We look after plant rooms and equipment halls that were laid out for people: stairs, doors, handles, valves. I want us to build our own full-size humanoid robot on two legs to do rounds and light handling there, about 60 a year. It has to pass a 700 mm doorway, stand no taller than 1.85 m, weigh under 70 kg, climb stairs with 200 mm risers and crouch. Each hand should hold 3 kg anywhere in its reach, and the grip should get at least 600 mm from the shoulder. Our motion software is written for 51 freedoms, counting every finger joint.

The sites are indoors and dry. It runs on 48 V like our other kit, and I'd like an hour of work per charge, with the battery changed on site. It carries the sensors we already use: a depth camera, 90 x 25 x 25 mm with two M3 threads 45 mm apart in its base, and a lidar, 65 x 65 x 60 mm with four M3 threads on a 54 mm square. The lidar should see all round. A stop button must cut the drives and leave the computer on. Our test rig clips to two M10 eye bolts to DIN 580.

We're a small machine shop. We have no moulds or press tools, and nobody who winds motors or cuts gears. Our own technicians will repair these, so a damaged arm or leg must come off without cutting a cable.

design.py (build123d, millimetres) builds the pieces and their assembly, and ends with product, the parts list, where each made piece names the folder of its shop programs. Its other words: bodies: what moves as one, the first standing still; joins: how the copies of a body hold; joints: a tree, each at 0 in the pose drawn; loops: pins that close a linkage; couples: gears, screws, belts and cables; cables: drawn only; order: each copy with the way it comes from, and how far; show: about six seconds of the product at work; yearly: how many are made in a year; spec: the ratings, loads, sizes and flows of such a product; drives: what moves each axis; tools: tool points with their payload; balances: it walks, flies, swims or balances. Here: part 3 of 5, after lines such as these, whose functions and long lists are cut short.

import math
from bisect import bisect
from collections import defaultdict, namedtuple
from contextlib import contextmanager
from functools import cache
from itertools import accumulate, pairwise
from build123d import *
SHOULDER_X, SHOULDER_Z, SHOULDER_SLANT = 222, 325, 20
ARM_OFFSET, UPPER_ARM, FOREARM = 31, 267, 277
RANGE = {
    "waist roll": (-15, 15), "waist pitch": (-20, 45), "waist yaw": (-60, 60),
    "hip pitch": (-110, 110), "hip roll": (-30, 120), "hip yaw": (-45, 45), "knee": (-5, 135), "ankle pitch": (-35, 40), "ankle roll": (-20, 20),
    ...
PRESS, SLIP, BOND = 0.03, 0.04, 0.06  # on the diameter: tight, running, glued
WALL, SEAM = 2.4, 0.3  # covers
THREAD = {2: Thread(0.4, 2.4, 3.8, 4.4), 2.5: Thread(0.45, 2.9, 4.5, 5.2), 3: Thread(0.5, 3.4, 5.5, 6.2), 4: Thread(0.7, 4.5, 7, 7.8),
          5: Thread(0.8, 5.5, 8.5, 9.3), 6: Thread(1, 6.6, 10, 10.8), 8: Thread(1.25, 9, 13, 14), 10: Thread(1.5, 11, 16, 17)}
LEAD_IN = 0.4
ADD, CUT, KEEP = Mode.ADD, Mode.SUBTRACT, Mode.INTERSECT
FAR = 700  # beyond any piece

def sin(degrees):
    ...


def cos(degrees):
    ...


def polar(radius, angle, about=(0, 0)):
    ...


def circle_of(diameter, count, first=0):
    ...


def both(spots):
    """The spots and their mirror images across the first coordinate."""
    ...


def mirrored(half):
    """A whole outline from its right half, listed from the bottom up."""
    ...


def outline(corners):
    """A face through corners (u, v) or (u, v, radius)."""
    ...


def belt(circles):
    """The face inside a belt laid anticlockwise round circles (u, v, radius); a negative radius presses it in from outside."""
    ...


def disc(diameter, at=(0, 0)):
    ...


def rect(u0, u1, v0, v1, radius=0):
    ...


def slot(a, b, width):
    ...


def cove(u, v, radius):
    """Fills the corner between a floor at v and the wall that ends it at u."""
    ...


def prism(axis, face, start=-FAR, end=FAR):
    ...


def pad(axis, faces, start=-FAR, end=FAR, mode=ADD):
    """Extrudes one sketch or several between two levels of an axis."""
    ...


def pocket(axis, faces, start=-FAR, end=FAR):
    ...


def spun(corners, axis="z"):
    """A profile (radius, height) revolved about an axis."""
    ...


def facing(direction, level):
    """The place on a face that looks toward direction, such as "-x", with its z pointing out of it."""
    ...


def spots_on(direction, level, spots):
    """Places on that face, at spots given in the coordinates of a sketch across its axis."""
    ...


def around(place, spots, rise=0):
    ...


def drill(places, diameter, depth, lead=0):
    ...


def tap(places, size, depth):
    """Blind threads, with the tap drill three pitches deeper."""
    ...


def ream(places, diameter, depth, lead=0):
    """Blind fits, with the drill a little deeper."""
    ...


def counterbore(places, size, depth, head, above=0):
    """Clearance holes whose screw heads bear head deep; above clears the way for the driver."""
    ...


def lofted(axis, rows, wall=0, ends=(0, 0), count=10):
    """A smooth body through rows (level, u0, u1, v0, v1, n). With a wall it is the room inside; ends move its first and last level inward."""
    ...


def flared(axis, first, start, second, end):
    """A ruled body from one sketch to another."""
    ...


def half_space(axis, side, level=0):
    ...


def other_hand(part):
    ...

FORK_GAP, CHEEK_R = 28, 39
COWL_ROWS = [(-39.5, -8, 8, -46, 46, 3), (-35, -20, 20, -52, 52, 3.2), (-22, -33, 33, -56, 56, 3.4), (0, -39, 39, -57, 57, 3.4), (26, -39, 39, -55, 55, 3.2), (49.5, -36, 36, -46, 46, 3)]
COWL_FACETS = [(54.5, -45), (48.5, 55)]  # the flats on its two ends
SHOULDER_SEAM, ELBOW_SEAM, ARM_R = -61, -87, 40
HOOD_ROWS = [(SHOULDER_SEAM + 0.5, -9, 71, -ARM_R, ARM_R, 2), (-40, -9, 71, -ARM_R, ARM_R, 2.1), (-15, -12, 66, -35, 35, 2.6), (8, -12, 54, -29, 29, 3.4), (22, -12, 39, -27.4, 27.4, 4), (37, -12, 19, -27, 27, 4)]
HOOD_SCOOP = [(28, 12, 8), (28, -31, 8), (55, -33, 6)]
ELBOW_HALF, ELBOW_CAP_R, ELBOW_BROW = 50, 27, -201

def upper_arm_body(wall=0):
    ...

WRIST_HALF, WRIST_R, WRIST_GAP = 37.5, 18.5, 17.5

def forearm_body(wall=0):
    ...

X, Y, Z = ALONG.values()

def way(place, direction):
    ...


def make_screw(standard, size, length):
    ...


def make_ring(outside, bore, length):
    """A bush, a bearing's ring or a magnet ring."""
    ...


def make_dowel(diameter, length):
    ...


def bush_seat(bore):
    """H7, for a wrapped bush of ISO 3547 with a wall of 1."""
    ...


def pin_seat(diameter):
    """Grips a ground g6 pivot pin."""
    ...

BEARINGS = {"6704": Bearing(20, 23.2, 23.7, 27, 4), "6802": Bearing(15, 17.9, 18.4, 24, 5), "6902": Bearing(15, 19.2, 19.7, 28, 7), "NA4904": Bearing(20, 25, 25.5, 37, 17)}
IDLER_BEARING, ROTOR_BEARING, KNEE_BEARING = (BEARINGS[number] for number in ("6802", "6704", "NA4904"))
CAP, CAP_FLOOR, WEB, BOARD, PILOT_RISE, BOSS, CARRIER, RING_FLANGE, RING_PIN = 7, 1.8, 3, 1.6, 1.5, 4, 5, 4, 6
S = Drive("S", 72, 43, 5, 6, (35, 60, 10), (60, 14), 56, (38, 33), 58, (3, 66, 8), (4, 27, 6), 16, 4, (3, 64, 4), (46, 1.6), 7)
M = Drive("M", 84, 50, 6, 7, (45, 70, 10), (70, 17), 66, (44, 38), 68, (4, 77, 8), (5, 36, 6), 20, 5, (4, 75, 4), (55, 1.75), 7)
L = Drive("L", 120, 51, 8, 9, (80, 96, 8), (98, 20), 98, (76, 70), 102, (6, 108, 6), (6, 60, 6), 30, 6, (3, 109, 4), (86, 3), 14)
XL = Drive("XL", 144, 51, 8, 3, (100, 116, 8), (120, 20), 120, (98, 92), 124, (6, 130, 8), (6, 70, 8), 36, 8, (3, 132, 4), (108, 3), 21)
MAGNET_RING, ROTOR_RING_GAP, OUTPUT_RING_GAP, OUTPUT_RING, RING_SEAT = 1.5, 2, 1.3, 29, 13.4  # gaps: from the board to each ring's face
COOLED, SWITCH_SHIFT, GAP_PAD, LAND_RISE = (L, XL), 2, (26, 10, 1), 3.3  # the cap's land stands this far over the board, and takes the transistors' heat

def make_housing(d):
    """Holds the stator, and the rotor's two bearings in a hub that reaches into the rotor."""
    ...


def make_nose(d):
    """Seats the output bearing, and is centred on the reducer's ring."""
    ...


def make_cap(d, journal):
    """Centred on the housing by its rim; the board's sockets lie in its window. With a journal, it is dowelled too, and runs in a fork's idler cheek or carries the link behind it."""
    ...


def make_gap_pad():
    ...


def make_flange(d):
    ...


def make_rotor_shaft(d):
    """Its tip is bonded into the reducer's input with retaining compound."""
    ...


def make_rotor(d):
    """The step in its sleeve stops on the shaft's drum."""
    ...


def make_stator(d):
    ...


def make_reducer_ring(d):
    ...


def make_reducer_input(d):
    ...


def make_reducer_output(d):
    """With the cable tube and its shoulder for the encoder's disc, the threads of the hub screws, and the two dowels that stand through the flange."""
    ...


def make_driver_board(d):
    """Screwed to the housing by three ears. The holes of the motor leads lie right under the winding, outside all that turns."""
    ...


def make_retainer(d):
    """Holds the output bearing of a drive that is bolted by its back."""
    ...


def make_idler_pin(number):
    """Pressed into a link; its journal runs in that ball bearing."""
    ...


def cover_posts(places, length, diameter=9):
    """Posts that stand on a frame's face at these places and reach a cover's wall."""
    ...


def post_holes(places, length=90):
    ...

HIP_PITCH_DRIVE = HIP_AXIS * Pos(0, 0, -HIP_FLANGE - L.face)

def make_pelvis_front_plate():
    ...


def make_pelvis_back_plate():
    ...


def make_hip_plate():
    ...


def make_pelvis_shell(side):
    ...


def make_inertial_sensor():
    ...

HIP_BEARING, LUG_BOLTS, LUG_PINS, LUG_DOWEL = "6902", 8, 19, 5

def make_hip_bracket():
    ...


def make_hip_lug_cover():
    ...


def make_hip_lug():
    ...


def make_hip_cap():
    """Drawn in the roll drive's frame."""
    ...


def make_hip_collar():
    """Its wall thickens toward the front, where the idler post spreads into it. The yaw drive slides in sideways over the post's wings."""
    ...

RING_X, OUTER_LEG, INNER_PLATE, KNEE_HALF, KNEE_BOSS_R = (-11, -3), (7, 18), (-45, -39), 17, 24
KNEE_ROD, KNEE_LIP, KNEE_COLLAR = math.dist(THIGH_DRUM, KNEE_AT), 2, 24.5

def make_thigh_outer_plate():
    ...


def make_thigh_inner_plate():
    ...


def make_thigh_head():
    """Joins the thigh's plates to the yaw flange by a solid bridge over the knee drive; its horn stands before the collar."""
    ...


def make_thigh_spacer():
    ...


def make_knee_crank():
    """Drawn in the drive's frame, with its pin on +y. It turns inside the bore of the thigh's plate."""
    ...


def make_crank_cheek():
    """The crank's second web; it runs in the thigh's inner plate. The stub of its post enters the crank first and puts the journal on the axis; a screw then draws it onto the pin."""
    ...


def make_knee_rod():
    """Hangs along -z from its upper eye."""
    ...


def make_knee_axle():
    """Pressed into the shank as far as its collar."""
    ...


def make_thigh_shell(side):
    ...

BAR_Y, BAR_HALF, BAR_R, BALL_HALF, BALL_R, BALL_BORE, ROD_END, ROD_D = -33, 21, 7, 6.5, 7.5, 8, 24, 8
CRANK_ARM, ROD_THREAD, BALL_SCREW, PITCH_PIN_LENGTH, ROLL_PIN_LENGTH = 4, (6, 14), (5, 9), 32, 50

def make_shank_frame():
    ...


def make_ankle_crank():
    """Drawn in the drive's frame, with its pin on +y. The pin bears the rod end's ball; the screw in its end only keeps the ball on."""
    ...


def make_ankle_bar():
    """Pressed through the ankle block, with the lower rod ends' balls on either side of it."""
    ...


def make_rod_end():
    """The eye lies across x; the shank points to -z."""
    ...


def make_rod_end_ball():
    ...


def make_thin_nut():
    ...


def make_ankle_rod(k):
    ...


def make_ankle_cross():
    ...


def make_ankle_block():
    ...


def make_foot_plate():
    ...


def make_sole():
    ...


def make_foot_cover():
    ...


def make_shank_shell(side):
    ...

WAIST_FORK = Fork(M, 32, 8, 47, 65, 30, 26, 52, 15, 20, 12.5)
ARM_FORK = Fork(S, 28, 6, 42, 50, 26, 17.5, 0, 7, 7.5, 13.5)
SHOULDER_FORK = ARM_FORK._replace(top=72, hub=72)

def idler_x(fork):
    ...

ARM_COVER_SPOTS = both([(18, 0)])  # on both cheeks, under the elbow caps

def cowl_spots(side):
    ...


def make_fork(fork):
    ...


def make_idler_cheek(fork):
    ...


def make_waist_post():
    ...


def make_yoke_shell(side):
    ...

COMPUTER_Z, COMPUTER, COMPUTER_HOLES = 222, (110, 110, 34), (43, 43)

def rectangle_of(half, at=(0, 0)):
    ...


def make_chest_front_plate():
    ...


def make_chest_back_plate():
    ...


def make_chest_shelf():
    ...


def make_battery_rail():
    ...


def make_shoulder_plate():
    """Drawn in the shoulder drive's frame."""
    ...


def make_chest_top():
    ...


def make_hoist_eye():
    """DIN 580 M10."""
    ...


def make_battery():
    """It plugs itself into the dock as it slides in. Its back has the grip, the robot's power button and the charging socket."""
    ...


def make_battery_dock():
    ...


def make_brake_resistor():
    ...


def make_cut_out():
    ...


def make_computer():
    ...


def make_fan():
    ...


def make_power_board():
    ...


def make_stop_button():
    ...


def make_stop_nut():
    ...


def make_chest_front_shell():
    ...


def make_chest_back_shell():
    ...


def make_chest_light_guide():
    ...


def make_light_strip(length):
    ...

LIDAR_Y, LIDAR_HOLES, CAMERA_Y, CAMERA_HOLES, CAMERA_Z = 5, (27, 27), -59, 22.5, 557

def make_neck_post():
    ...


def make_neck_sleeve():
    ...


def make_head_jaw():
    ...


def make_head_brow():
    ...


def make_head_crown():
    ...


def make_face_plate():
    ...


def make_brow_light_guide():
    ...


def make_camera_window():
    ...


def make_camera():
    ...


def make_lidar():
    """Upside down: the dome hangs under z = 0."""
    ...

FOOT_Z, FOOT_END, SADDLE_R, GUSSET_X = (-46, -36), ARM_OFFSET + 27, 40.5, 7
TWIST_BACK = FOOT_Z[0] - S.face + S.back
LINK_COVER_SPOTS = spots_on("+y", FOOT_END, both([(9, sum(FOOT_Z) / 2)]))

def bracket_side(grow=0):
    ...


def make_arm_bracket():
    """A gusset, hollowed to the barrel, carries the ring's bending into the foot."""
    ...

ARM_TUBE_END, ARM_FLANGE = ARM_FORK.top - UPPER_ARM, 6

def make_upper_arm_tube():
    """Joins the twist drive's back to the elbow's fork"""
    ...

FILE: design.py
@cache
def make_shoulder_cowl(side):
    """Drawn in the fork's frame; side: the half toward +x or -x."""
    rows = [(z, u0, u1, v0, v1, n) for z, v0, v1, u0, u1, n in COWL_ROWS]
    spots = [place for place in cowl_spots(-1) if place.position.X * side > 0]
    with BuildPart() as cowl:
        facets = lambda wall: prism("y", outline(mirrored([(x - wall, z) for x, z in COWL_FACETS])))
        add(lofted("z", rows) & facets(0))
        add((lofted("z", rows[1:], WALL, (0, -1)) & facets(WALL)) - cover_posts(spots, 30, 8), mode=CUT)
        pocket("y", rect(-FORK_GAP, FORK_GAP, -FAR, ARM_FORK.base - 1, 3))
        add(half_space("x", side, side * SEAM / 2), mode=KEEP)
        post_holes(spots)
    return cowl.part


def link_cover_cuts():
    pocket("x", bracket_side(1.2) & rect(-FAR, FAR, FOOT_Z[1] - 1, FAR))
    for side in (1, -1):
        pocket("x", disc(2 * CHEEK_R + 5), side * (FORK_GAP - 1), side * FAR)


@cache
def make_shoulder_hood(side):
    """Drawn in the bracket's frame."""
    rows = [(z, u0, u1, v0, v1, n) for z, v0, v1, u0, u1, n in HOOD_ROWS]
    spots = [place for place in LINK_COVER_SPOTS if place.position.X * side > 0]
    with BuildPart() as hood:
        add(lofted("z", rows, count=18))
        add(lofted("z", rows, WALL, (-1, WALL), count=18) - cover_posts(spots, 30, 8), mode=CUT)
        pocket("x", outline([(-FAR, -42), (6, -42), (12, 0), (22, 45), (-FAR, 45)]))
        for side_of_fork in (1, -1):
            pocket("x", belt(HOOD_SCOOP), side_of_fork * 18, side_of_fork * FAR)
            pocket("x", [slot((0, 0), polar(90, 180 + SHOULDER_SLANT - angle), 2 * CHEEK_R + 2) for angle in RANGE["shoulder roll"]], side_of_fork * (FORK_GAP - 0.5), side_of_fork * FAR)
        link_cover_cuts()
        add(half_space("x", side, side * SEAM / 2), mode=KEEP)
        post_holes(spots)
    return hood.part


@cache
def make_elbow_sleeve(side):
    spots = [place for place in LINK_COVER_SPOTS if place.position.X * side > 0]
    with BuildPart() as sleeve:
        add(Pos(0, ARM_OFFSET, 0) * spun([(0, ELBOW_SEAM + 0.5), (ARM_R - 0.5, ELBOW_SEAM + 0.5), (ARM_R - 0.5, -30, 5), (0, -30)]))
        add(prism("z", disc(2 * (ARM_R - WALL), (0, ARM_OFFSET)), -FAR, -33) - cover_posts(spots, 30, 8), mode=CUT)
        pocket("x", outline([(-20, -54), (8, -41), (20, -20), (-20, -20)]))
        link_cover_cuts()
        add(half_space("x", side, side * SEAM / 2), mode=KEEP)
        post_holes(spots)
    return sleeve.part


def arm_shell_spots(side):
    level = ARM_FORK.flange + ARM_FORK.cheek if side > 0 else idler_x(ARM_FORK) - ARM_FORK.cheek
    return spots_on("+x" if side > 0 else "-x", level, [(y, z - UPPER_ARM) for y, z in ARM_COVER_SPOTS])


ELBOW_CAP = 1.2


@cache
def make_upper_arm_shell(side):
    with BuildPart() as shell:
        add(upper_arm_body())
        rib = prism("z", disc(FAR), -150, -147.5) - prism("z", disc(50.3))
        add(upper_arm_body(WALL) - cover_posts(arm_shell_spots(side), 30, 8) - rib, mode=CUT)
        pocket("y", rect(-FORK_GAP, FORK_GAP, -FAR, ARM_FORK.base + 3 - UPPER_ARM, 6))
        if side < 0:  # room for the corners of the idler cheek
            neck, top = ARM_FORK.neck + 0.6, ARM_FORK.top + 0.4 - UPPER_ARM
            pocket("x", rect(-neck, neck, top - 14, top), idler_x(ARM_FORK) - ARM_FORK.cheek - 0.3, -FORK_GAP - 0.5)
        add(flared("y", rect(-FORK_GAP + 2, FORK_GAP - 2, -240, -221, 6), -20, rect(-FORK_GAP + 2, FORK_GAP - 2, -240, ELBOW_BROW, 10), -40), mode=CUT)
        add(half_space("x", side, side * SEAM / 2), mode=KEEP)
        pocket("x", disc(2 * ELBOW_CAP_R - 1.7, (0, -UPPER_ARM)), side * (ELBOW_HALF - 0.8), side * FAR)
        post_holes(arm_shell_spots(side))
    return shell.part


@cache
def make_elbow_cap():
    with BuildPart() as cap:
        add(spun([(0, 0), (ELBOW_CAP_R - 1, 0), (ELBOW_CAP_R - 1, ELBOW_CAP, 0.5), (0, ELBOW_CAP)]))
    return cap.part


# ---------------------------------------------------------------- forearm and wrist; the servos and the cross
FRAME_TOP, FRAME_HALF, WRIST_LEG, WRIST_PIN, DISC_BOLTS = TWIST_BACK - ARM_FLANGE, 10, (18, 26), 5, both([(18, 0)])
STUD, STUD_R, STUD_SCREW, SLEEVE, SERVO_X, SERVO_TOP_X, SERVO_TOP, SERVO_CASE, SERVO_D = 8, 5, 3, 14, 12, 13.5, -124, 104, 20
SERVO_RATED, SERVO_PEAK, WRIST_PIN_STOP = 200, 350, 6.5  # newtons; the floor of each pin's hole in the cross
WRIST_EARS, WRIST_BASE, WRIST_BASE_R = ((-27, -19), (13, 20)), (-52, -40), 28
FOREARM_SHELL_Z = (-140, -215)
HAND_BOLTS = rectangle_of((6, 9))
YOKE_HOLE, YOKE_HOLES = (2.2, 4), [Rot(0, 0, angle) * Pos(0, 0, -43.5) * facing("-y", -WRIST_BASE_R) for angle in (-77, -27, 27, 77)]


def forearm_shell_spots(side):
    return spots_on("+y", FRAME_HALF, [(side * 27.5, z) for z in FOREARM_SHELL_Z])


@cache
def make_forearm_disc():
    with BuildPart() as part:
        pad("z", disc(S.case), FRAME_TOP, TWIST_BACK)
        drill([Pos(0, 0, TWIST_BACK)], 18.5, 1.2)
        pocket("z", disc(IDLER_BEARING.bore + 0.05))
        drill(around(Pos(0, 0, TWIST_BACK), S.link_spots), THREAD[3].clear, ARM_FLANGE)
        drill(around(Pos(0, 0, TWIST_BACK), S.rear_pin_spots), S.rear[0] + 0.02, ARM_FLANGE)
        counterbore(spots_on("+z", TWIST_BACK, DISC_BOLTS), 4, ARM_FLANGE, 4)
    return part.part


@cache
def make_forearm_frame():
    inner, outer = WRIST_LEG
    with BuildPart() as frame:
        pad("y", outline(mirrored([(inner, -FOREARM - FRAME_HALF), (outer, -FOREARM - FRAME_HALF), (outer, -246, 10), (31, -228, 10), (31, FRAME_TOP)])), -FRAME_HALF, FRAME_HALF)
        pad("x", belt([(0, -FOREARM, FRAME_HALF), (FRAME_HALF, 0, 0), (-FRAME_HALF, 0, 0)]), mode=KEEP)
        pocket("y", [rect(-24, 24, -230, SERVO_TOP - 7, 7), rect(-inner, inner, -FAR, 34 - FOREARM, 4)])
        tap(spots_on("+y", FRAME_HALF, both([(SERVO_TOP_X, SERVO_TOP)])), STUD_SCREW, 8)
        drill([facing("+z", FRAME_TOP)], 9, FRAME_TOP - SERVO_TOP + 7)
        drill([facing("-z", 34 - FOREARM)], 9, 14)
        tap(spots_on("+z", FRAME_TOP, DISC_BOLTS), 4, 9)
        drill(spots_on("+x", outer, [(0, -FOREARM)]) + spots_on("-x", -outer, [(0, -FOREARM)]), bush_seat(WRIST_PIN), outer - inner, LEAD_IN)
        tap(forearm_shell_spots(1) + forearm_shell_spots(-1), 3, 8)
    return frame.part


@cache
def make_wrist_cross():
    front, back, wide = WRIST_EARS[0][1] + 0.2, WRIST_EARS[1][0] - 0.2, WRIST_LEG[0] - 0.2
    with BuildPart() as cross:
        pad("z", outline(mirrored([(6, front, 1), (6, -7, 3), (wide, -6, 1), (wide, 6, 1), (6, 7, 3), (6, back, 1)])), -6, 6)
        pocket("z", disc(7))
        for side, end in (("+x", wide), ("-x", -wide), ("+y", back), ("-y", front)):
            ream([facing(side, end)], pin_seat(WRIST_PIN), abs(end) - WRIST_PIN_STOP, LEAD_IN)
    return cross.part


@cache
def make_wrist_yoke():
    (front, back), top = WRIST_EARS, WRIST_BASE[1]
    with BuildPart() as yoke:
        pad("y", belt([(0, 0, 13), (-22, top, 0), (22, top, 0)]), -WRIST_BASE_R, front[1])
        pad("y", rect(-6, 6, top, -9), back[1], WRIST_BASE_R)
        pad("y", outline(mirrored([(6, -15), (6, -5, 3), (SERVO_X + 5, -5, 4.9), (SERVO_X + 5, 5, 4.9), (5, 5), (3, 6.5, 3)])), *back)
        pad("x", cove(back[1], top, 4.5), -6, 6)
        pad("z", disc(2 * WRIST_BASE_R), *WRIST_BASE)
        pad("z", disc(2 * WRIST_BASE_R), mode=KEEP)
        pocket("y", disc(bush_seat(WRIST_PIN)))
        drill([facing("+y", back[1])], bush_seat(WRIST_PIN), 1, LEAD_IN)
        drill([facing("-y", front[0])], bush_seat(WRIST_PIN), 1, LEAD_IN)
        drill([facing("-y", -WRIST_BASE_R)], bush_seat(WRIST_PIN) + 2, WRIST_BASE_R + front[0])
        pocket("y", [disc(STUD_SCREW, spot) for spot in both([(SERVO_X, 0)])], *back)
        pocket("z", disc(10), WRIST_BASE[0], top)
        pocket("z", disc(2 * WRIST_BASE_R + 2) - disc(2 * WRIST_BASE_R - 2), WRIST_BASE[0], WRIST_BASE[0] + 2)
        drill(YOKE_HOLES, *YOKE_HOLE)
        counterbore(spots_on("+z", top, HAND_BOLTS), 3, 12, 6)
    return yoke.part


@cache
def make_servo_ball():
    """A wide-angle ball on a sleeve; it stands STUD over the face."""
    with BuildPart() as ball:
        add(spun([(0, 0), (4, 0), (4, 0.6), (2.1, 1.8), (2.1, SLEEVE), (0, SLEEVE)]))
        with Locations((0, 0, STUD)):
            Sphere(STUD_R)
        pocket("z", disc(STUD_SCREW + 0.05))
    return ball.part


def servo_eye(shank):
    pad("y", belt([(0, 0, STUD_R + 1.8), (0, shank, 2)]), -1.4, 1.4)
    Sphere(STUD_R + 0.03, rotation=(90, 0, 0), mode=CUT)


@cache
def make_wrist_servo_case():
    """Hangs along -z from its eye."""
    with BuildPart() as case:
        servo_eye(-12)
        add(spun([(0, -11), (SERVO_D / 2, -11, 2), (SERVO_D / 2, -SERVO_CASE, 2), (2.55, -SERVO_CASE), (2.55, -22), (0, -22)]))
    return case.part


@cache
def make_wrist_servo_rod():
    """Rises along +z from its eye."""
    with BuildPart() as rod:
        servo_eye(14)
        pad("z", disc(5), 13, 96)
    return rod.part


FOREARM_VENTS = [(6 + 5 * column, -109 - 9.5 * row - 2.5 * (column % 2)) for column in range(3) for row in range(4)]


@cache
def make_forearm_shell(side):
    with BuildPart() as shell:
        add(forearm_body())
        add(forearm_body(WALL) - cover_posts(forearm_shell_spots(side), 40, 8), mode=CUT)
        pocket("y", rect(-WRIST_GAP, WRIST_GAP, -FAR, 33 - FOREARM, 3))
        pocket("y", rect(-22, 22, -FAR, 44 - FOREARM, 5), 12, FAR)  # the servo rods' way
        pocket("y", rect(-24, 24, -FAR, 10 - FOREARM, 2), -FAR, -17.6)
        pocket("x", rect(-FRAME_HALF - 1, FRAME_HALF + 1, -FOREARM - FRAME_HALF - 1, -FOREARM + 40, 8), -WRIST_LEG[1] - 1, WRIST_LEG[1] + 1)
        add(half_space("x", side, side * SEAM / 2), mode=KEEP)
        pocket("y", [slot((side * x, z), (side * x, z - 4), 2) for x, z in FOREARM_VENTS], -FAR, 0)
        post_holes(forearm_shell_spots(side))
    return shell.part


# ---------------------------------------------------------------- hands
# The left palm faces -x and its thumb -y. A digit hangs along -z from its root pin, and bends toward -x.
FINGERS = {"index": -31.5, "middle": -10.5, "ring": 10.5, "little": 31.5}
KNUCKLE_GAPS = [(a + b) / 2 for a, b in pairwise(FINGERS.values())]
KNUCKLE, PALM_X, PALM_Z, PALM_HALF, THUMB_PLATE = (3, -156), (-14, 10), (-142, -55), 41, 3
FINGER_PIN, LUG_HALF, LINK_THICK, EYE_THREAD = 2, 2, 1.5, 3.6
GRIPPING_HOLE = FINGER_PIN - 0.05  # drilled, in nylon
Digit = namedtuple("Digit", "length root_pin tip_pin push slant half gap")  # pins of the coupling link about root and tip joint; the actuator's lever, and its slant when open
FINGER = Digit(38, (4.5, -3.5), (-4.5, -3), 11, 40, 8, 3.9)
THUMB = Digit(58, (-5.8, 2), (4.6, 2), 11.5, 29, 10.5, 7.4)
FINGER_ACTUATOR, THUMB_ACTUATOR, ACTUATOR_NOSE, THUMB_NOSE, TEE = (12, 56), (10, 35), -136, -43, 7
GUIDE_X, GUIDE_PIN, GUIDE_WALL, EYE_R, BEAK = -6.8, 28, 2, 2.5, (-14.8, -12)  # a finger's rod eye slides on a pin between the knuckle's foot and beak
ACTUATOR_TAIL = 3  # the thumb's actuator swings on a pin this far from its back
THUMB_TRUNNION, THUMB_PUSH_PIN = (0.7 - THUMB.push, THUMB_NOSE + THUMB_ACTUATOR[1] - ACTUATOR_TAIL), polar(-THUMB.push, THUMB.slant)
RUNNING_HOLE, LEAD_NOTCH, LEAD_CHANNEL_Z = FINGER_PIN + 0.03, 5.4, -75
THUMB_AXIS, THUMB_SERVO, THUMB_ROOT, THUMB_SPREAD = (-32, -37), (26, 20), (5, -13), 48
PAD_SCREWS, BACK_SCREWS = [(y, z) for y in (-21, 21) for z in (-88, -128)], [(y, z) for y in (-34, 34) for z in (-84, -132)]
HAND_BOARD, HAND_BOARD_Z, HAND_BOARD_X = (52, 46), -108, 2
HAND_BOARD_SCREWS, KNUCKLE_SCREWS, KNUCKLE_FOOT = both([(21, HAND_BOARD_Z)]), [(2, -5.6), (2, 5.6)], 2.5


def palm_plan(grow=0):
    return outline(mirrored([(PALM_HALF + grow, PALM_Z[0], 3), (PALM_HALF + grow, -74, 12), (22 + grow, -62, 8), (18 + grow, PALM_Z[1])]))


@cache
def make_palm():
    size, length = FINGER_ACTUATOR
    rod_x = KNUCKLE[0] - FINGER.push
    with BuildPart() as palm:
        pad("x", palm_plan(), *PALM_X)
        for y in FINGERS.values():
            tap(spots_on("-z", PALM_Z[0], [(KNUCKLE[0] + u, y + v) for u, v in KNUCKLE_SCREWS]), 2, 5)
            pocket("x", rect(y - size / 2 - 0.1, y + size / 2 + 0.1, ACTUATOR_NOSE - 0.05, ACTUATOR_NOSE + length + 0.05, 2), -FAR, rod_x + size / 2)
            pocket("x", rect(y - 3, y + 3, PALM_Z[0], ACTUATOR_NOSE + 1), -FAR, rod_x + 3.5)
            pocket("x", rect(y - LEAD_NOTCH / 2, y + LEAD_NOTCH / 2, ACTUATOR_NOSE + length - 1, LEAD_CHANNEL_Z), -FAR, rod_x + 3.5)
        pocket("x", rect(-HAND_BOARD[0] / 2 - 1, HAND_BOARD[0] / 2 + 1, HAND_BOARD_Z - HAND_BOARD[1] / 2 - 1, HAND_BOARD_Z + HAND_BOARD[1] / 2 + 1, 4), HAND_BOARD_X, FAR)
        pocket("x", slot((-45, LEAD_CHANNEL_Z), (45, LEAD_CHANNEL_Z), 6), -FAR, -2)
        pocket("x", slot((0, -70), (0, -86), 8), -2, FAR)
        drill([facing("+z", PALM_Z[1])], 8, 16)
        tap(spots_on("+z", PALM_Z[1], HAND_BOLTS), 3, 7)
        tap(spots_on("-x", PALM_X[0], PAD_SCREWS) + spots_on("+x", PALM_X[1], BACK_SCREWS), 2, 5)
        tap(spots_on("+x", HAND_BOARD_X, HAND_BOARD_SCREWS), 2, 5)
    return palm.part


@cache
def make_knuckle():
    """Drawn about the finger's root pin. Its guide pin takes the side force of the link's slot off the actuator's rod."""
    top, back, nose = PALM_Z[0] - KNUCKLE[1], PALM_X[1] - KNUCKLE[0], GUIDE_X - GUIDE_WALL
    jaws = [(nose, top), (nose, top - KNUCKLE_FOOT), (-4, top - KNUCKLE_FOOT, 1.5), (-4, BEAK[1], 1.5), (nose, BEAK[1]), (nose, BEAK[0], 1), (-1, BEAK[0], 3)]
    with BuildPart() as knuckle:
        pad("z", rect(-4, back, -FINGER.half, FINGER.half), top - KNUCKLE_FOOT, top)
        pad("y", outline([*jaws, (back, -6, 3), (back, top)]), -LUG_HALF, LUG_HALF)
        pocket("z", disc(FINGER_PIN - 0.02, (GUIDE_X, 0)), 0, top)
        pocket("z", disc(FINGER_PIN + 0.01, (GUIDE_X, 0)), BEAK[0], 0)
        pocket("y", [disc(FINGER_PIN + 0.03), disc(FINGER_PIN - 0.02, FINGER.root_pin)])
        pocket("z", [disc(THREAD[2].clear, spot) for spot in KNUCKLE_SCREWS])
    return knuckle.part


@cache
def make_hand_board():
    wide, high = HAND_BOARD
    with BuildPart() as board:
        pad("z", rect(-wide / 2, wide / 2, -high / 2, high / 2, 3), 0, BOARD)
        pocket("z", [disc(2.2, (y, 0)) for y, _ in HAND_BOARD_SCREWS])
    return board.part


@cache
def make_hand_back():
    inner = PALM_X[1]
    with BuildPart() as back:
        add(flared("x", palm_plan(), inner, outline(mirrored([(PALM_HALF - 6, PALM_Z[0], 3), (PALM_HALF - 6, -78, 10), (18, -66, 8), (14, PALM_Z[1] - 4)])), inner + 6))
        cone = spun([(0, PALM_Z[1] - 0.2), (WRIST_BASE_R, PALM_Z[1] - 0.2), (WRIST_BASE_R - 1, -72, 20), (12, -108), (0, -108)])
        add(cone - prism("x", palm_plan(0.2), -FAR, inner) - half_space("x", -1, PALM_X[0]))
        pocket("x", [outline([(y - 9, PALM_Z[0] - 1), (y + 9, PALM_Z[0] - 1), (y, PALM_Z[0] + 8, 3)]) for y in KNUCKLE_GAPS])
        pocket("x", disc(9, (0, -84)), 20, FAR)
        counterbore(spots_on("+x", inner + 6, BACK_SCREWS), 2, 6, 3)
    return back.part


@cache
def make_palm_pad():
    inner = PALM_X[0]
    with BuildPart() as part:
        add(flared("x", palm_plan() & rect(-FAR, FAR, -FAR, -64), inner, palm_plan(-3) & rect(-FAR, FAR, -139, -67), inner - 4.5))
        pocket("x", [slot((-30, z), (30, z), 1.6) for z in range(-134, -92, 4) if z not in (-126, -130)], inner - 5, inner - 3.7)
        counterbore(spots_on("-x", inner - 4.5, PAD_SCREWS), 2, 4.5, 2.5)
    return part.part


THUMB_SERVO_SCREWS, THUMB_HORN_SCREWS = circle_of(18, 3, 90), both([(7, 0)])


@cache
def make_thumb_plate():
    with BuildPart() as plate:
        pad("z", belt([(0, 0, WRIST_BASE_R), (*THUMB_AXIS, THUMB_SERVO[0] / 2 + 1)]), 0, THUMB_PLATE)
        pocket("z", [disc(10), *(disc(THREAD[3].clear, spot) for spot in HAND_BOLTS)])
        pocket("z", [disc(THREAD[2].clear, (THUMB_AXIS[0] + u, THUMB_AXIS[1] + v)) for u, v in THUMB_SERVO_SCREWS])
    return plate.part


@cache
def make_thumb_servo_case():
    size, length = THUMB_SERVO
    with BuildPart() as case:
        add(spun([(0, 0), (size / 2, 0), (size / 2, -length), (4.05, -length), (4.05, 8 - length), (0, 8 - length)]))
        drill(around(Location(), THUMB_SERVO_SCREWS), 2, 6)
    return case.part


@cache
def make_thumb_servo_output():
    """z = 0 is the face that the thumb's base lies on."""
    with BuildPart() as output:
        add(spun([(0, 0), (11, 0), (11, 3.9), (4, 3.9), (4, 11.9), (0, 11.9)]))
        pocket("z", [disc(2, (v, u)) for u, v in THUMB_HORN_SCREWS])
    return output.part


@cache
def make_thumb_base():
    x, z = THUMB_ROOT
    pin = thumb_base_pin()
    with BuildPart() as base:
        pad("z", disc(24), -3, 0)
        pad("y", belt([(x, z, 4), (9, -3, 0), (-5, -3, 0), (*pin, 2.6)]), -5, 5)
        pocket("y", [disc(FINGER_PIN + 0.03, THUMB_ROOT), disc(FINGER_PIN - 0.02, pin)])
        pocket("z", [disc(THREAD[2].clear, (v, u)) for u, v in THUMB_HORN_SCREWS], -3, 0)
    return base.part


def bent(spot, angle, about=(0, 0)):
    """A point (x, z) of a digit that is bent by angle."""
    x, z = spot
    return about[0] + x * cos(angle) + z * sin(angle), about[1] - x * sin(angle) + z * cos(angle)


def thumb_base_pin():
    return bent(THUMB.root_pin, -THUMB_SPREAD, THUMB_ROOT)


def push_slot(digit, width):
    """The slot that an actuator's pin runs in."""
    near, far = digit.push - 0.3, digit.push / cos(digit.slant) + 0.6
    return slot(polar(-near, digit.slant), polar(-far, digit.slant), width)


@cache
def make_finger_link():
    d = FINGER
    with BuildPart() as part:
        pad("y", belt([(0, 0, 6.5), (*polar(-d.push / cos(d.slant) - 0.4, d.slant), 3.4), (-33, -31, -25), (0, -d.length, 6.5), (0.5, -19, 7.5)]), -d.half, d.half)
        pocket("y", outline([(-FAR, FAR), (-FAR, -17), (-6, -17), (-6, -28.5), (-FAR, -28.5), (-FAR, -FAR), (FAR, -FAR), (FAR, FAR)]), -d.gap, d.gap)
        pocket("y", [disc(FINGER_PIN - 0.02), disc(FINGER_PIN - 0.02, (0, -d.length)), push_slot(d, FINGER_PIN + 0.1)])
    return part.part


FINGER_TIP = [(-52, -21, -13, -3, 3, 2), (-49, -22.5, -10, -5.5, 5.5, 2.2), (-40, -17.5, -3.5, -7, 7, 2.6), (-25, -9, 6, -7.5, 7.5, 3), (-15, -7, 7, -7.5, 7.5, 3.4), (-7.2, -6.5, 6.5, -7.5, 7.5, 3.4)]


@cache
def make_finger_tip(longer):
    with BuildPart() as tip:
        add(lofted("z", [(z - longer * (z < -30), *rest) for z, *rest in FINGER_TIP]))
        pad("y", belt([(0, 0, 4), (*FINGER.tip_pin, 2.6), (-3, -9, 1), (4, -9, 1)]), -LUG_HALF, LUG_HALF)
        pocket("y", [disc(FINGER_PIN + 0.2), disc(GRIPPING_HOLE, FINGER.tip_pin)])
    return tip.part


def coupling_span(digit):
    return math.dist(digit.root_pin, (digit.tip_pin[0], digit.tip_pin[1] - digit.length))


@cache
def make_coupling_link(digit):
    span = coupling_span(digit)
    with BuildPart() as part:
        pad("y", slot((0, 0), (0, -span), 4), -LINK_THICK / 2, LINK_THICK / 2)
        pocket("y", [disc(FINGER_PIN + 0.03), disc(FINGER_PIN + 0.03, (0, -span))])
    return part.part


THUMB_LINK_PINS = [(0, 0), (0, -THUMB.length), THUMB_TRUNNION]


@cache
def make_thumb_link():
    d, spine = THUMB, THUMB_TRUNNION[0] + THUMB_ACTUATOR[0] / 2 + 0.7
    with BuildPart() as part:
        add(lofted("z", [(-d.length - 6, -14, 7.5, -10, 10, 4), (-40, -17, 9, -11, 11, 5), (-14, -17, 9.5, -11.5, 11.5, 5), (6, -14, 8, -11, 11, 4)], count=6))
        pad("y", belt([(0, 0, 5.5), (-13, -10, 5), (-13, -d.length + 4, 4), (0, -d.length, 5.5), (7, -d.length + 10, 4), (7, -10, 4)]), mode=KEEP)
        pocket("y", [rect(-FAR, FAR, -9, FAR), rect(-FAR, FAR, -FAR, 8 - d.length), rect(-FAR, spine, -FAR, FAR)], -d.gap, d.gap)
        for side in (1, -1):
            pocket("y", rect(-FAR, 7, -FAR, FAR), side * 5.2, side * d.gap)
        pocket("y", [disc(GRIPPING_HOLE, spot) for spot in THUMB_LINK_PINS])
        for side in (1, -1):
            pocket("y", [disc(2.2, (-7, z)) for z in (-18, -29)], side * 9, side * FAR)
    return part.part


THUMB_TIP = [(-38, -12, -4, -4, 4, 2), (-35, -14, -0.5, -7, 7, 2.4), (-24, -10, 5, -8.5, 8.5, 3), (-14, -8, 7, -8.5, 8.5, 3.4), (-11, -7.5, 6.8, -7.3, 7.3, 3.4), (-8, -7, 6.5, -7.1, 7.1, 3.4)]


@cache
def make_thumb_tip():
    d = THUMB
    with BuildPart() as tip:
        add(lofted("z", THUMB_TIP, count=8))
        pad("y", belt([(0, 0, 3.5), (*THUMB_PUSH_PIN, 2.8), (-5, -10, 1), (4, -10, 1), (*d.tip_pin, 2.6)]), -5, 5)
        pocket("y", rect(-FAR, -7.2, -8.6, FAR), -2.2, 2.2)
        pocket("y", [disc(RUNNING_HOLE), disc(RUNNING_HOLE, THUMB_PUSH_PIN), disc(GRIPPING_HOLE, d.tip_pin)])
    return tip.part


@cache
def make_actuator_case(size, length):
    """Its nose is at z = 0."""
    with BuildPart() as case:
        pad("x", rect(-size / 2, size / 2, 0, length, 2), -size / 2, size / 2)
        pocket("z", disc(3.06), 0, length - 6)
        if (size, length) == THUMB_ACTUATOR:
            pocket("y", disc(RUNNING_HOLE, (0, length - ACTUATOR_TAIL)))
    return case.part


@cache
def make_actuator_rod(length):
    """An M2 stub stands under z = 0."""
    with BuildPart() as rod:
        pad("z", disc(3), 0, length)
        pad("z", disc(2), -3, 0)
    return rod.part


@cache
def make_rod_eye(guided):
    """The brass end of an actuator's rod. A finger's has a shoe for the guide pin."""
    r, guide, top = EYE_R, GUIDE_X + FINGER.push, TEE + 1
    shoe = [(-r, -r, r - 0.1), (guide + GUIDE_WALL, -r), (guide + GUIDE_WALL, 1.2), (2, 1.2, 1.5), (2, top), (-r, top)]
    with BuildPart() as eye:
        pad("y", outline(shoe) if guided else belt([(0, 0, 2.3), (r, top, 0), (-r, top, 0)]), -2.1, 2.1)
        pocket("y", disc(FINGER_PIN - 0.02))
        tap([facing("+z", top)], 2, EYE_THREAD)
        if guided:
            pocket("z", disc(RUNNING_HOLE, (guide, 0)))
    return eye.part


# ---------------------------------------------------------------- in-line connectors of the harness
LEG_COUPLING, ARM_COUPLING = (41, 15.8, 7.9), (21, 10.2, 5.2)  # mated: length, width, height; each sits on an adhesive clip
ARM_COUPLING_PLACE = Pos(0, 0, 17.5) * facing("-x", idler_x(ARM_FORK) - ARM_FORK.cheek)  # on a fork's idler cheek
KNEE_COUPLING_PLACE = Pos(0, -6, -308) * facing("+x", OUTER_LEG[1]) * Rot(0, 0, 90)  # on the thigh's outer plate
HIP_COUPLING_PLACE = HIP_PITCH_DRIVE * Pos(24, 0) * facing("-z", L.back) * Rot(0, 0, 90)  # on the hip pitch drive's cap


@cache
def make_coupling(length, wide, high):
    with BuildPart() as coupling:
        pad("x", rect(-wide / 2, wide / 2, 0, high, 1), -length / 2, length / 2)
        pocket("z", rect(-0.3, 0.3, -FAR, FAR), high - 0.6, high)  # where plug and socket meet
    return coupling.part


# ---------------------------------------------------------------- the pieces
COVER, BLACK, BRIGHT, BLACKED = "#4b4d51 paint", "#151517 paint", "aluminium", "blackened steel"
AL7075, AL6061, STEEL, NYLON = "aluminium 7075-T6", "aluminium 6061-T6", "alloy steel 42CrMo4", "PA12"
PIECES, SHAPES = {}, {}


def made(name, material, finish, make, *arguments):
    PIECES[name] = {"folder": name.lower().replace(" ", "_"), "material": material, "finish": finish}
    SHAPES[name] = lambda: make(*arguments)


def made_handed(name, material, finish, make, *arguments):
    made("Left " + name, material, finish, make, *arguments)
    made("Right " + name, material, finish, cache(lambda: other_hand(make(*arguments))))


def bought(name, sold_as, material, finish, grams, make, *arguments, **more):
    PIECES[name] = {"bought": sold_as, "material": material, "finish": finish, "grams": grams, **more}
    SHAPES[name] = lambda: make(*arguments)


def standard(name, sold_as, make, *arguments):
    PIECES[name] = {"bought": sold_as}
    SHAPES[name] = lambda: make(*arguments)
    return name


def thread(size, start, end, male=False):
    return {"male": male, "d": size, "pitch": THREAD[size].pitch if size in THREAD else 1, "from": list(start), "to": list(end)}


def screw(size, length, kind="ISO4762"):
    name = {"ISO4762": f"Screw M{size}x{length}", "ISO7380": f"Button screw M{size}x{length}", "TAPPING": f"Tapping screw {size}x{length}"}[kind]
    return standard(name, f"{kind} {name.split()[-1]}", make_screw, kind, size, length)


def dowel(diameter, length):
    return standard(f"Dowel {diameter}x{length}", f"ISO2338 {diameter}x{length}", make_dowel, diameter, length)


def bush(bore, length):
    name = f"Bush {bore}x{length}"
    bought(name, f"PTFE-lined plain bearing ISO 3547, {bore} x {bore + 2} x {length}", "bronze", "bronze", round(0.025 * (bore + 1) * length, 1), make_ring, bush_seat(bore) + PRESS, bore + SLIP, length)
    return name

def pivot_pin(diameter, length):
    name = f"Pivot pin {diameter}x{length}"
    bought(name, f"hardened and ground pivot pin {diameter} g6 x {length}", "steel", "steel", round(0.0061 * diameter ** 2 * length, 1), make_dowel, diameter - 0.01, length)
    return name


# Drive: peak torque of its motor (some 50 kPa of shear in the air gap); grams of stator, rotor and output bearing, and of the reducer's ring, input and output.
MOTORS = {S: (0.85, 80, 22, 130, (100, 30, 110)), M: (1.6, 165, 41, 170, (140, 50, 190)), L: (5.5, 265, 74, 110, (265, 110, 480)), XL: (9, 335, 97, 160, (335, 150, 760))}
# Gearing: drive, kind, ratio; rated and peak torque and speed at its output. The strain wave gears are the flat catalogue sizes 20 and 25.
Gearing = namedtuple("Gearing", "name drive kind ratio rated peak speed")
SMALL = Gearing("S wave", S, "size 20 strain wave", -100, 28, 57, 390)
MEDIUM = Gearing("M", M, "size 25 strain wave", -100, 47, 110, 336)
WAIST = Gearing("M waist", M, "size 25 strain wave", -160, 75, 123, 210)  # the same motor; the gear's own limits for mean and repeated peak torque
HIP = Gearing("L", L, "compound planetary", 48, 90, 200, 700)
KNEE = Gearing("XL", XL, "compound planetary", 48, 115, 340, 720)

for gear in (SMALL, MEDIUM, WAIST, HIP, KNEE):
    size, (torque, stator_g, rotor_g, bearing_g, reducer_g) = gear.drive, MOTORS[gear.drive]
    n, (bore, outside, width) = size.name, size.bearing
    made(f"Housing {n}", AL6061, BRIGHT, make_housing, size)
    made(f"Nose {n}", AL7075, BRIGHT, make_nose, size)
    made(f"Cap {n}", AL6061, BRIGHT, make_cap, size, False)
    made(f"Flange {n}", AL7075, BRIGHT, make_flange, size)
    made(f"Rotor shaft {n}", AL7075, BRIGHT, make_rotor_shaft, size)
    made(f"Driver board {n}", "FR4", "green", make_driver_board, size)
    motor = f"frameless brushless motor {size.stator} mm, 48 V, {size.pole_pairs} pole pairs, {torque} N m peak, with thermistor"
    bought(f"Stator {n}", motor, "steel", "copper", stator_g, make_stator, size)
    bought(f"Rotor {n}", motor, "steel", "blackened steel", rotor_g, make_rotor, size)
    roller = f"sealed crossed-roller bearing {bore} x {outside} x {width}"
    bought(f"Output bearing outer {n}", roller, "steel", "steel", round(0.55 * bearing_g), make_ring, outside, (bore + outside) / 2 + 0.05, width)
    bought(f"Output bearing inner {n}", roller, "steel", "steel", round(0.45 * bearing_g), make_ring, (bore + outside) / 2 - 0.05, bore, width)
    bought(f"Rotor encoder ring {n}", f"bonded neodymium ring {size.rotor[0] - 1} mm, {size.pole_pairs} pole pairs, axially magnetised", "neodymium", "#303030 plastic", size.rotor[0] // 12,
           make_ring, size.rotor[0] - 1, size.rotor[0] - 7, MAGNET_RING)
    unit = f"hollow {gear.kind} reducer with flanged ring {size.case} mm, {abs(gear.ratio)}:1, {gear.peak} N m peak"
    bought(f"Reducer ring {gear.name}", unit, "steel", "steel", reducer_g[0], make_reducer_ring, size)
    bought(f"Reducer input {gear.name}", unit, "steel", "blackened steel", reducer_g[1], make_reducer_input, size)
    bought(f"Reducer output {gear.name}", unit, "steel", "steel", reducer_g[2], make_reducer_output, size,
           threads=[thread(size.out[0], (*spot, size.boss_top), (*spot, size.thread_end)) for spot in size.out_spots])
for size in (S, M):
    made(f"Journal cap {size.name}", AL6061, BRIGHT, make_cap, size, True)
    made(f"Retainer {size.name}", AL6061, BRIGHT, make_retainer, size)
NONIUS_TRACKS = (13.04, 9.44)  # radii of the disc's tracks of 32 and 31 pole pairs: the shift between them tells the joint's angle over a whole turn
bought("Output encoder ring", f"nonius magnet disc {OUTPUT_RING} mm for iC-MU, 32 and 31 pole pairs, axially magnetised", "ferrite", "#303030 plastic", 4, make_ring, OUTPUT_RING, RING_SEAT + BOND, MAGNET_RING)
bought("Gap pad", "soft thermal gap pad {} x {} x 1.5, pressed to {}, 6 W/mK".format(*GAP_PAD), "silicone", "#8d93a0 plastic", 0.8, make_gap_pad)
for number, sold_as, grams in (("6704", "ball bearing 6704, 20 x 27 x 4", 6), ("6802", "BEARING 6802", 0), ("6902", "BEARING 6902", 0), ("NA4904", "sealed needle roller bearing NA4904, 20 x 37 x 17", 76)):
    b = BEARINGS[number]
    for ring_name, share, sizes in (("outer", 0.65, (b.outside, b.outer, b.width)), ("inner", 0.35, (b.inner, b.bore, b.width))):
        if grams:
            bought(f"Bearing {number} {ring_name}", sold_as, "steel", "steel", round(share * grams, 1), make_ring, *sizes)
        else:
            standard(f"Bearing {number} {ring_name}", sold_as, make_ring, *sizes)

made("Idler pin", "stainless steel 303", "stainless steel", make_idler_pin, "6802")
made("Hip idler pin", "stainless steel 303", "stainless steel", make_idler_pin, HIP_BEARING)
made("Pelvis front plate", AL7075, BRIGHT, make_pelvis_front_plate)
made("Pelvis back plate", AL7075, BRIGHT, make_pelvis_back_plate)
made("Hip plate", AL7075, "#202022 paint", make_hip_plate)
made("Pelvis front shell", NYLON, COVER, make_pelvis_shell, -1)
made("Pelvis back shell", NYLON, COVER, make_pelvis_shell, 1)
made("Hip bracket", AL7075, BRIGHT, make_hip_bracket)
made("Hip lug", AL7075, BRIGHT, make_hip_lug)
made("Hip lug cover", NYLON, "#8d8f93 paint", make_hip_lug_cover)
made("Hip cap", NYLON, COVER, make_hip_cap)
made("Hip collar", AL7075, BRIGHT, make_hip_collar)
made_handed("thigh head", AL7075, BRIGHT, make_thigh_head)
made_handed("thigh outer plate", AL7075, BRIGHT, make_thigh_outer_plate)
made_handed("thigh inner plate", AL7075, BRIGHT, make_thigh_inner_plate)
made_handed("thigh outer shell", NYLON, COVER, make_thigh_shell, 1)
made_handed("thigh inner shell", NYLON, COVER, make_thigh_shell, -1)
made("Thigh spacer", AL6061, BRIGHT, make_thigh_spacer)
made("Knee crank", STEEL, BLACKED, make_knee_crank)
made("Crank cheek", STEEL, BLACKED, make_crank_cheek)
made("Knee rod", STEEL, BLACKED, make_knee_rod)
made("Knee axle", STEEL, BLACKED, make_knee_axle)
bought("Knee thrust washer", "PTFE-lined thrust washer 25 x 42 x 0.9", "bronze", "bronze", 6, make_ring, 42, KNEE_COLLAR + 0.5, 0.9)
made_handed("shank frame", AL7075, BRIGHT, make_shank_frame)
made_handed("shank shell", NYLON, COVER, make_shank_shell, 1)
made_handed("shank panel", NYLON, COVER, make_shank_shell, -1)
made("Ankle crank", STEEL, BLACKED, make_ankle_crank)
made("Ankle bar", STEEL, BLACKED, make_ankle_bar)
made("Long ankle rod", "stainless steel 303", "stainless steel", make_ankle_rod, 0)
made("Short ankle rod", "stainless steel 303", "stainless steel", make_ankle_rod, 1)
made("Ankle cross", AL7075, BRIGHT, make_ankle_cross)
made("Ankle block", AL7075, BRIGHT, make_ankle_block)
made("Foot plate", AL6061, BRIGHT, make_foot_plate)
made("Foot cover", NYLON, COVER, make_foot_cover)
made("Sole", "rubber", "#38393c rubber", make_sole)
ROD_END_NAME = "wide-angle rod end M6, bore 8"
bought("Rod end", ROD_END_NAME, "steel", "steel", 11, make_rod_end, threads=[thread(ROD_THREAD[0], (0, 0, -12), (0, 0, -ROD_END - 10), True)])
bought("Rod end ball", ROD_END_NAME, "steel", "steel", 8, make_rod_end_ball)
standard("Thin nut M6", "ISO4035 M6", make_thin_nut)

made("Waist post", AL7075, BRIGHT, make_waist_post)
made("Waist fork", AL7075, BRIGHT, make_fork, WAIST_FORK)
made("Waist idler cheek", AL7075, BRIGHT, make_idler_cheek, WAIST_FORK)
made("Waist front shell", NYLON, COVER, make_yoke_shell, -1)
made("Waist back shell", NYLON, COVER, make_yoke_shell, 1)
made("Chest front plate", AL6061, BRIGHT, make_chest_front_plate)
made("Chest back plate", AL6061, BRIGHT, make_chest_back_plate)
made("Chest shelf", AL6061, BRIGHT, make_chest_shelf)
made("Chest top plate", AL6061, BRIGHT, make_chest_top)
made("Shoulder plate", AL6061, BRIGHT, make_shoulder_plate)
made("Battery rail", "acetal (POM)", "black plastic", make_battery_rail)
made("Power board", "FR4", "green", make_power_board)
made("Chest front shell", NYLON, COVER, make_chest_front_shell)
made("Chest back shell", NYLON, COVER, make_chest_back_shell)
made("Chest light guide", "acrylic", "#5b95f5 plastic", make_chest_light_guide)
made("Neck post", AL6061, BRIGHT, make_neck_post)
made("Neck sleeve", NYLON, COVER, make_neck_sleeve)
made("Head jaw", NYLON, COVER, make_head_jaw)
made("Head brow", NYLON, COVER, make_head_brow)
made("Head crown", NYLON, COVER, make_head_crown)
made("Face plate", NYLON, COVER, make_face_plate)
made("Brow light guide", "resin", "#8fb4ff plastic", make_brow_light_guide)
made("Camera window", "acrylic", "#0b0b0d plastic", make_camera_window)
bought("Battery", "slide-in lithium-ion battery pack 13S4P of 18650 cells, 48 V 12 Ah, 120 A peak, with protection board, thermistor, soft-start power switch, charging socket and blade contacts",
       "plastic", "#35373a plastic", 3300, make_battery)  # 52 cells of 47 g, with case and electronics
bought("Battery dock", "floating blind-mate blade connector, two poles, 60 V 90 A", "plastic", "black plastic", 30, make_battery_dock)
bought("Brake resistor", "aluminium-housed resistor 4.7 ohm 50 W", "aluminium", "#b8953c paint", 30, make_brake_resistor)
bought("Resistor cut-out", "bimetal thermal switch KSD9700, normally closed, opens at 90 C, 5 A", "aluminium", "aluminium", 2, make_cut_out)
bought("Computer", "embedded AI computer 12 V 40 W with heat sink and six terminated CAN FD ports", "aluminium", "#26282b paint", 650, make_computer,
       threads=[thread(3, (*spot, 0), (*spot, 8)) for spot in rectangle_of(COMPUTER_HOLES)])
bought("Fan", "fan 40 x 40 x 10, 12 V 1.2 W", "plastic", "black plastic", 16, make_fan)
bought("Inertial sensor", "nine-axis inertial sensor module 12 V, CAN", "aluminium", "#b03028 paint", 30, make_inertial_sensor)
bought("Depth camera", "stereo depth camera 90 x 25 x 25, USB 5 V 3 W", "aluminium", "#151517 paint", 72, make_camera,
       threads=[thread(3, (x, 12.5, 0), (x, 12.5, 7)) for x in (CAMERA_HOLES, -CAMERA_HOLES)])
bought("Lidar", "360 degree lidar 65 x 65 x 60, 12 V 6.5 W", "aluminium", "#1b1426 plastic", 265, make_lidar, threads=[thread(3, (*spot, 0), (*spot, 7)) for spot in rectangle_of(LIDAR_HOLES)])
bought("Hoist eye", "eye bolt DIN 580 M10", "steel", "zinc steel", 110, make_hoist_eye, threads=[thread(10, (0, 0, 0), (0, 0, -17), True)])
bought("Stop button", "emergency stop button 16 mm, latching, 24 V 1 A", "plastic", "#c0281e plastic", 18, make_stop_button, threads=[thread(15.8, (0, 0, 0), (0, 0, -10), True)])
bought("Stop button nut", "panel nut M16 x 1", "plastic", "black plastic", 1, make_stop_nut, threads=[thread(15.8, (0, 0, 0), (0, 0, 3))])
bought("Chest light strip", "blue LED strip 100 mm, 12 V 1 W", "plastic", "white plastic", 2, make_light_strip, 100)
bought("Brow light strip", "blue LED strip 60 mm, 12 V 0.6 W", "plastic", "white plastic", 1.5, make_light_strip, 60)

bought("Leg coupling", "keyed in-line connector: two Powerpole 45 A poles with crimp contacts, and a two-pin CAN plug", "plastic", "black plastic", 12, make_coupling, *LEG_COUPLING)
bought("Arm coupling", "keyed in-line connector: XT30U plug and socket 15 A, and a two-pin CAN plug", "plastic", "#e0b422 plastic", 3, make_coupling, *ARM_COUPLING)

made("Shoulder fork", AL7075, BRIGHT, make_fork, SHOULDER_FORK)
made("Elbow fork", AL7075, BRIGHT, make_fork, ARM_FORK)
made("Arm idler cheek", AL7075, BRIGHT, make_idler_cheek, ARM_FORK)
made("Arm bracket", AL7075, BRIGHT, make_arm_bracket)
made("Upper arm tube", AL6061, BRIGHT, make_upper_arm_tube)
for sign, half in ((1, "drive"), (-1, "idler")):
    made(f"Shoulder cowl {half} side", NYLON, COVER, make_shoulder_cowl, sign)
    made(f"Shoulder hood {half} side", NYLON, COVER, make_shoulder_hood, sign)
    made(f"Upper arm shell {half} side", NYLON, COVER, make_upper_arm_shell, sign)
    made(f"Elbow sleeve {half} side", NYLON, COVER, make_elbow_sleeve, sign)
    made(f"Forearm shell {half} side", NYLON, COVER, make_forearm_shell, sign)
made("Elbow cap", NYLON, "#66686c paint", make_elbow_cap)
made("Forearm disc", AL6061, BRIGHT, make_forearm_disc)
made("Forearm frame", AL6061, BRIGHT, make_forearm_frame)
made("Wrist cross", AL7075, BRIGHT, make_wrist_cross)
made("Wrist yoke", AL7075, BRIGHT, make_wrist_yoke)
WRIST_SERVO = f"linear servo actuator {SERVO_D} mm, 48 V (60 V at most), stroke 50, {SERVO_RATED} N, {SERVO_PEAK} N peak, CAN FD, with wide-angle ball ends"
bought("Wrist servo case", WRIST_SERVO, "aluminium", "#26282b paint", 140, make_wrist_servo_case)
bought("Wrist servo rod", WRIST_SERVO, "steel", "steel", 15, make_wrist_servo_rod)
bought("Wrist servo ball", WRIST_SERVO, "steel", "steel", 4, make_servo_ball)
made("Knuckle", AL6061, BRIGHT, make_knuckle)
made("Palm", AL6061, BLACK, make_palm)
made("Hand back", NYLON, "#2b2c2f paint", make_hand_back)
made("Palm pad", NYLON, BLACK, make_palm_pad)
made("Thumb plate", AL6061, "#303134 paint", make_thumb_plate)
made("Hand board", "FR4", "green", make_hand_board)
made("Finger link", AL6061, BRIGHT, make_finger_link)
for tip_name, longer in (("Finger", 0), ("Middle finger", 7), ("Little finger", -7)):
    made(tip_name + " tip", NYLON, BLACK, make_finger_tip, longer)
made("Finger coupling link", "stainless steel 304", "stainless steel", make_coupling_link, FINGER)
made("Thumb base", AL6061, BRIGHT, make_thumb_base)
made("Thumb link", NYLON, "#2b2c2f paint", make_thumb_link)
made("Thumb tip", NYLON, BLACK, make_thumb_tip)
made("Thumb coupling link", "stainless steel 304", "stainless steel", make_coupling_link, THUMB)
made("Rod eye", "brass C360", "brass", make_rod_eye, True)
made("Thumb rod eye", "brass C360", "brass", make_rod_eye, False)
for digit_name, actuator, stroke, grams, rod_length in (("Finger", FINGER_ACTUATOR, 20, 24, 40), ("Thumb", THUMB_ACTUATOR, 12, 14, 25)):
    unit = f"micro linear servo actuator, 12 V, stroke {stroke}, 100 N peak"
    bought(f"{digit_name} actuator case", unit, "aluminium", "#26282b paint", grams, make_actuator_case, *actuator)
    bought(f"{digit_name} actuator rod", unit, "steel", "steel", rod_length / 20, make_actuator_rod, rod_length, threads=[thread(2, (0, 0, 0), (0, 0, -3), True)])
THUMB_SERVO_NAME = "geared servo 26 mm, 12 V, 1 N m peak"
bought("Thumb servo case", THUMB_SERVO_NAME, "aluminium", BRIGHT, 28, make_thumb_servo_case, threads=[thread(2, (*spot, 0), (*spot, -6)) for spot in THUMB_SERVO_SCREWS])
bought("Thumb servo output", THUMB_SERVO_NAME, "aluminium", "#303134 paint", 5, make_thumb_servo_output, threads=[thread(2, (v, u, 0), (v, u, 3.9)) for u, v in THUMB_HORN_SCREWS])


# ---------------------------------------------------------------- putting it together
PLACES, BODIES = defaultdict(list), defaultdict(list, pelvis=[])
JOINS, LOOPS, COUPLES, DRIVES, TOOLS, CABLES, STEPS = [], [], [], [], [], [], [[]]
OVER, HALF_TURN, SEATS = Rot(180, 0, 0), Rot(0, 0, 180), {}


def copy_of(piece, body, place):
    PLACES[piece].append(place)
    BODIES[body].append(name := f"{piece}-{len(PLACES[piece])}")
    return name


def step(copies, place, *moves):
    """A step of the order. The moves lead from the copies' place outward, in the coordinates of place."""
    path = [way(place, move) for move in moves]
    STEPS[-1].append({"put": copies, **({"path": path} if len(path) > 1 else {"from": path[0].normalized(), "travel": path[0].length} if path else {})})


def put(piece, body, place, *moves, **joins):
    """One copy in one step; press= and glue= name what it is joined to."""
    name = copy_of(piece, body, place)
    step([name], place, *moves)
    JOINS.extend([name, other, how] for how, others in joins.items() for other in ([others] if isinstance(others, str) else others))
    return name


def bolts(size, length, body, places, rise=0, kind="ISO4762"):
    """Screws whose heads bear rise over these places; those that point one way go in one step."""
    by_way = defaultdict(list)
    for place in places:
        by_way[tuple(round(v, 3) + 0 for v in way(place, Z))].append(place * Pos(0, 0, rise))
    for row in by_way.values():
        step([copy_of(screw(size, length, kind), body, place) for place in row], row[0], Z * (length + 30))


def dowels(diameter, length, body, places, seat):
    """Dowels that stand on these places, pressed into seat; they go in one step."""
    names = [copy_of(dowel(diameter, length), body, place) for place in places]
    step(names, places[0], Z * (length + 30))
    pressed(*((name, seat) for name in names))
    return names


def tapping(body, places, rise):
    bolts(2.9, 9.5, body, places, rise, "TAPPING")


@contextmanager
def aside(name, place=None, *moves):
    """Builds a group on the bench, and then puts it in."""
    STEPS.append([])
    yield
    steps = STEPS.pop()
    STEPS[-1].append({"group": name, "steps": steps})
    step(["@" + name], place, *moves)


def rolling_bearing(number, place, move, outer_body, seat, inner_body):
    """Presses a bearing into its seat, and gives its inner ring."""
    rings = [copy_of(f"Bearing {number} outer", outer_body, place), copy_of(f"Bearing {number} inner", inner_body, place)]
    step(rings, place, move)
    JOINS.append([rings[0], seat, "press"])
    return rings[1]


def pressed(*pairs):
    JOINS.extend([*pair, "press"] for pair in pairs)
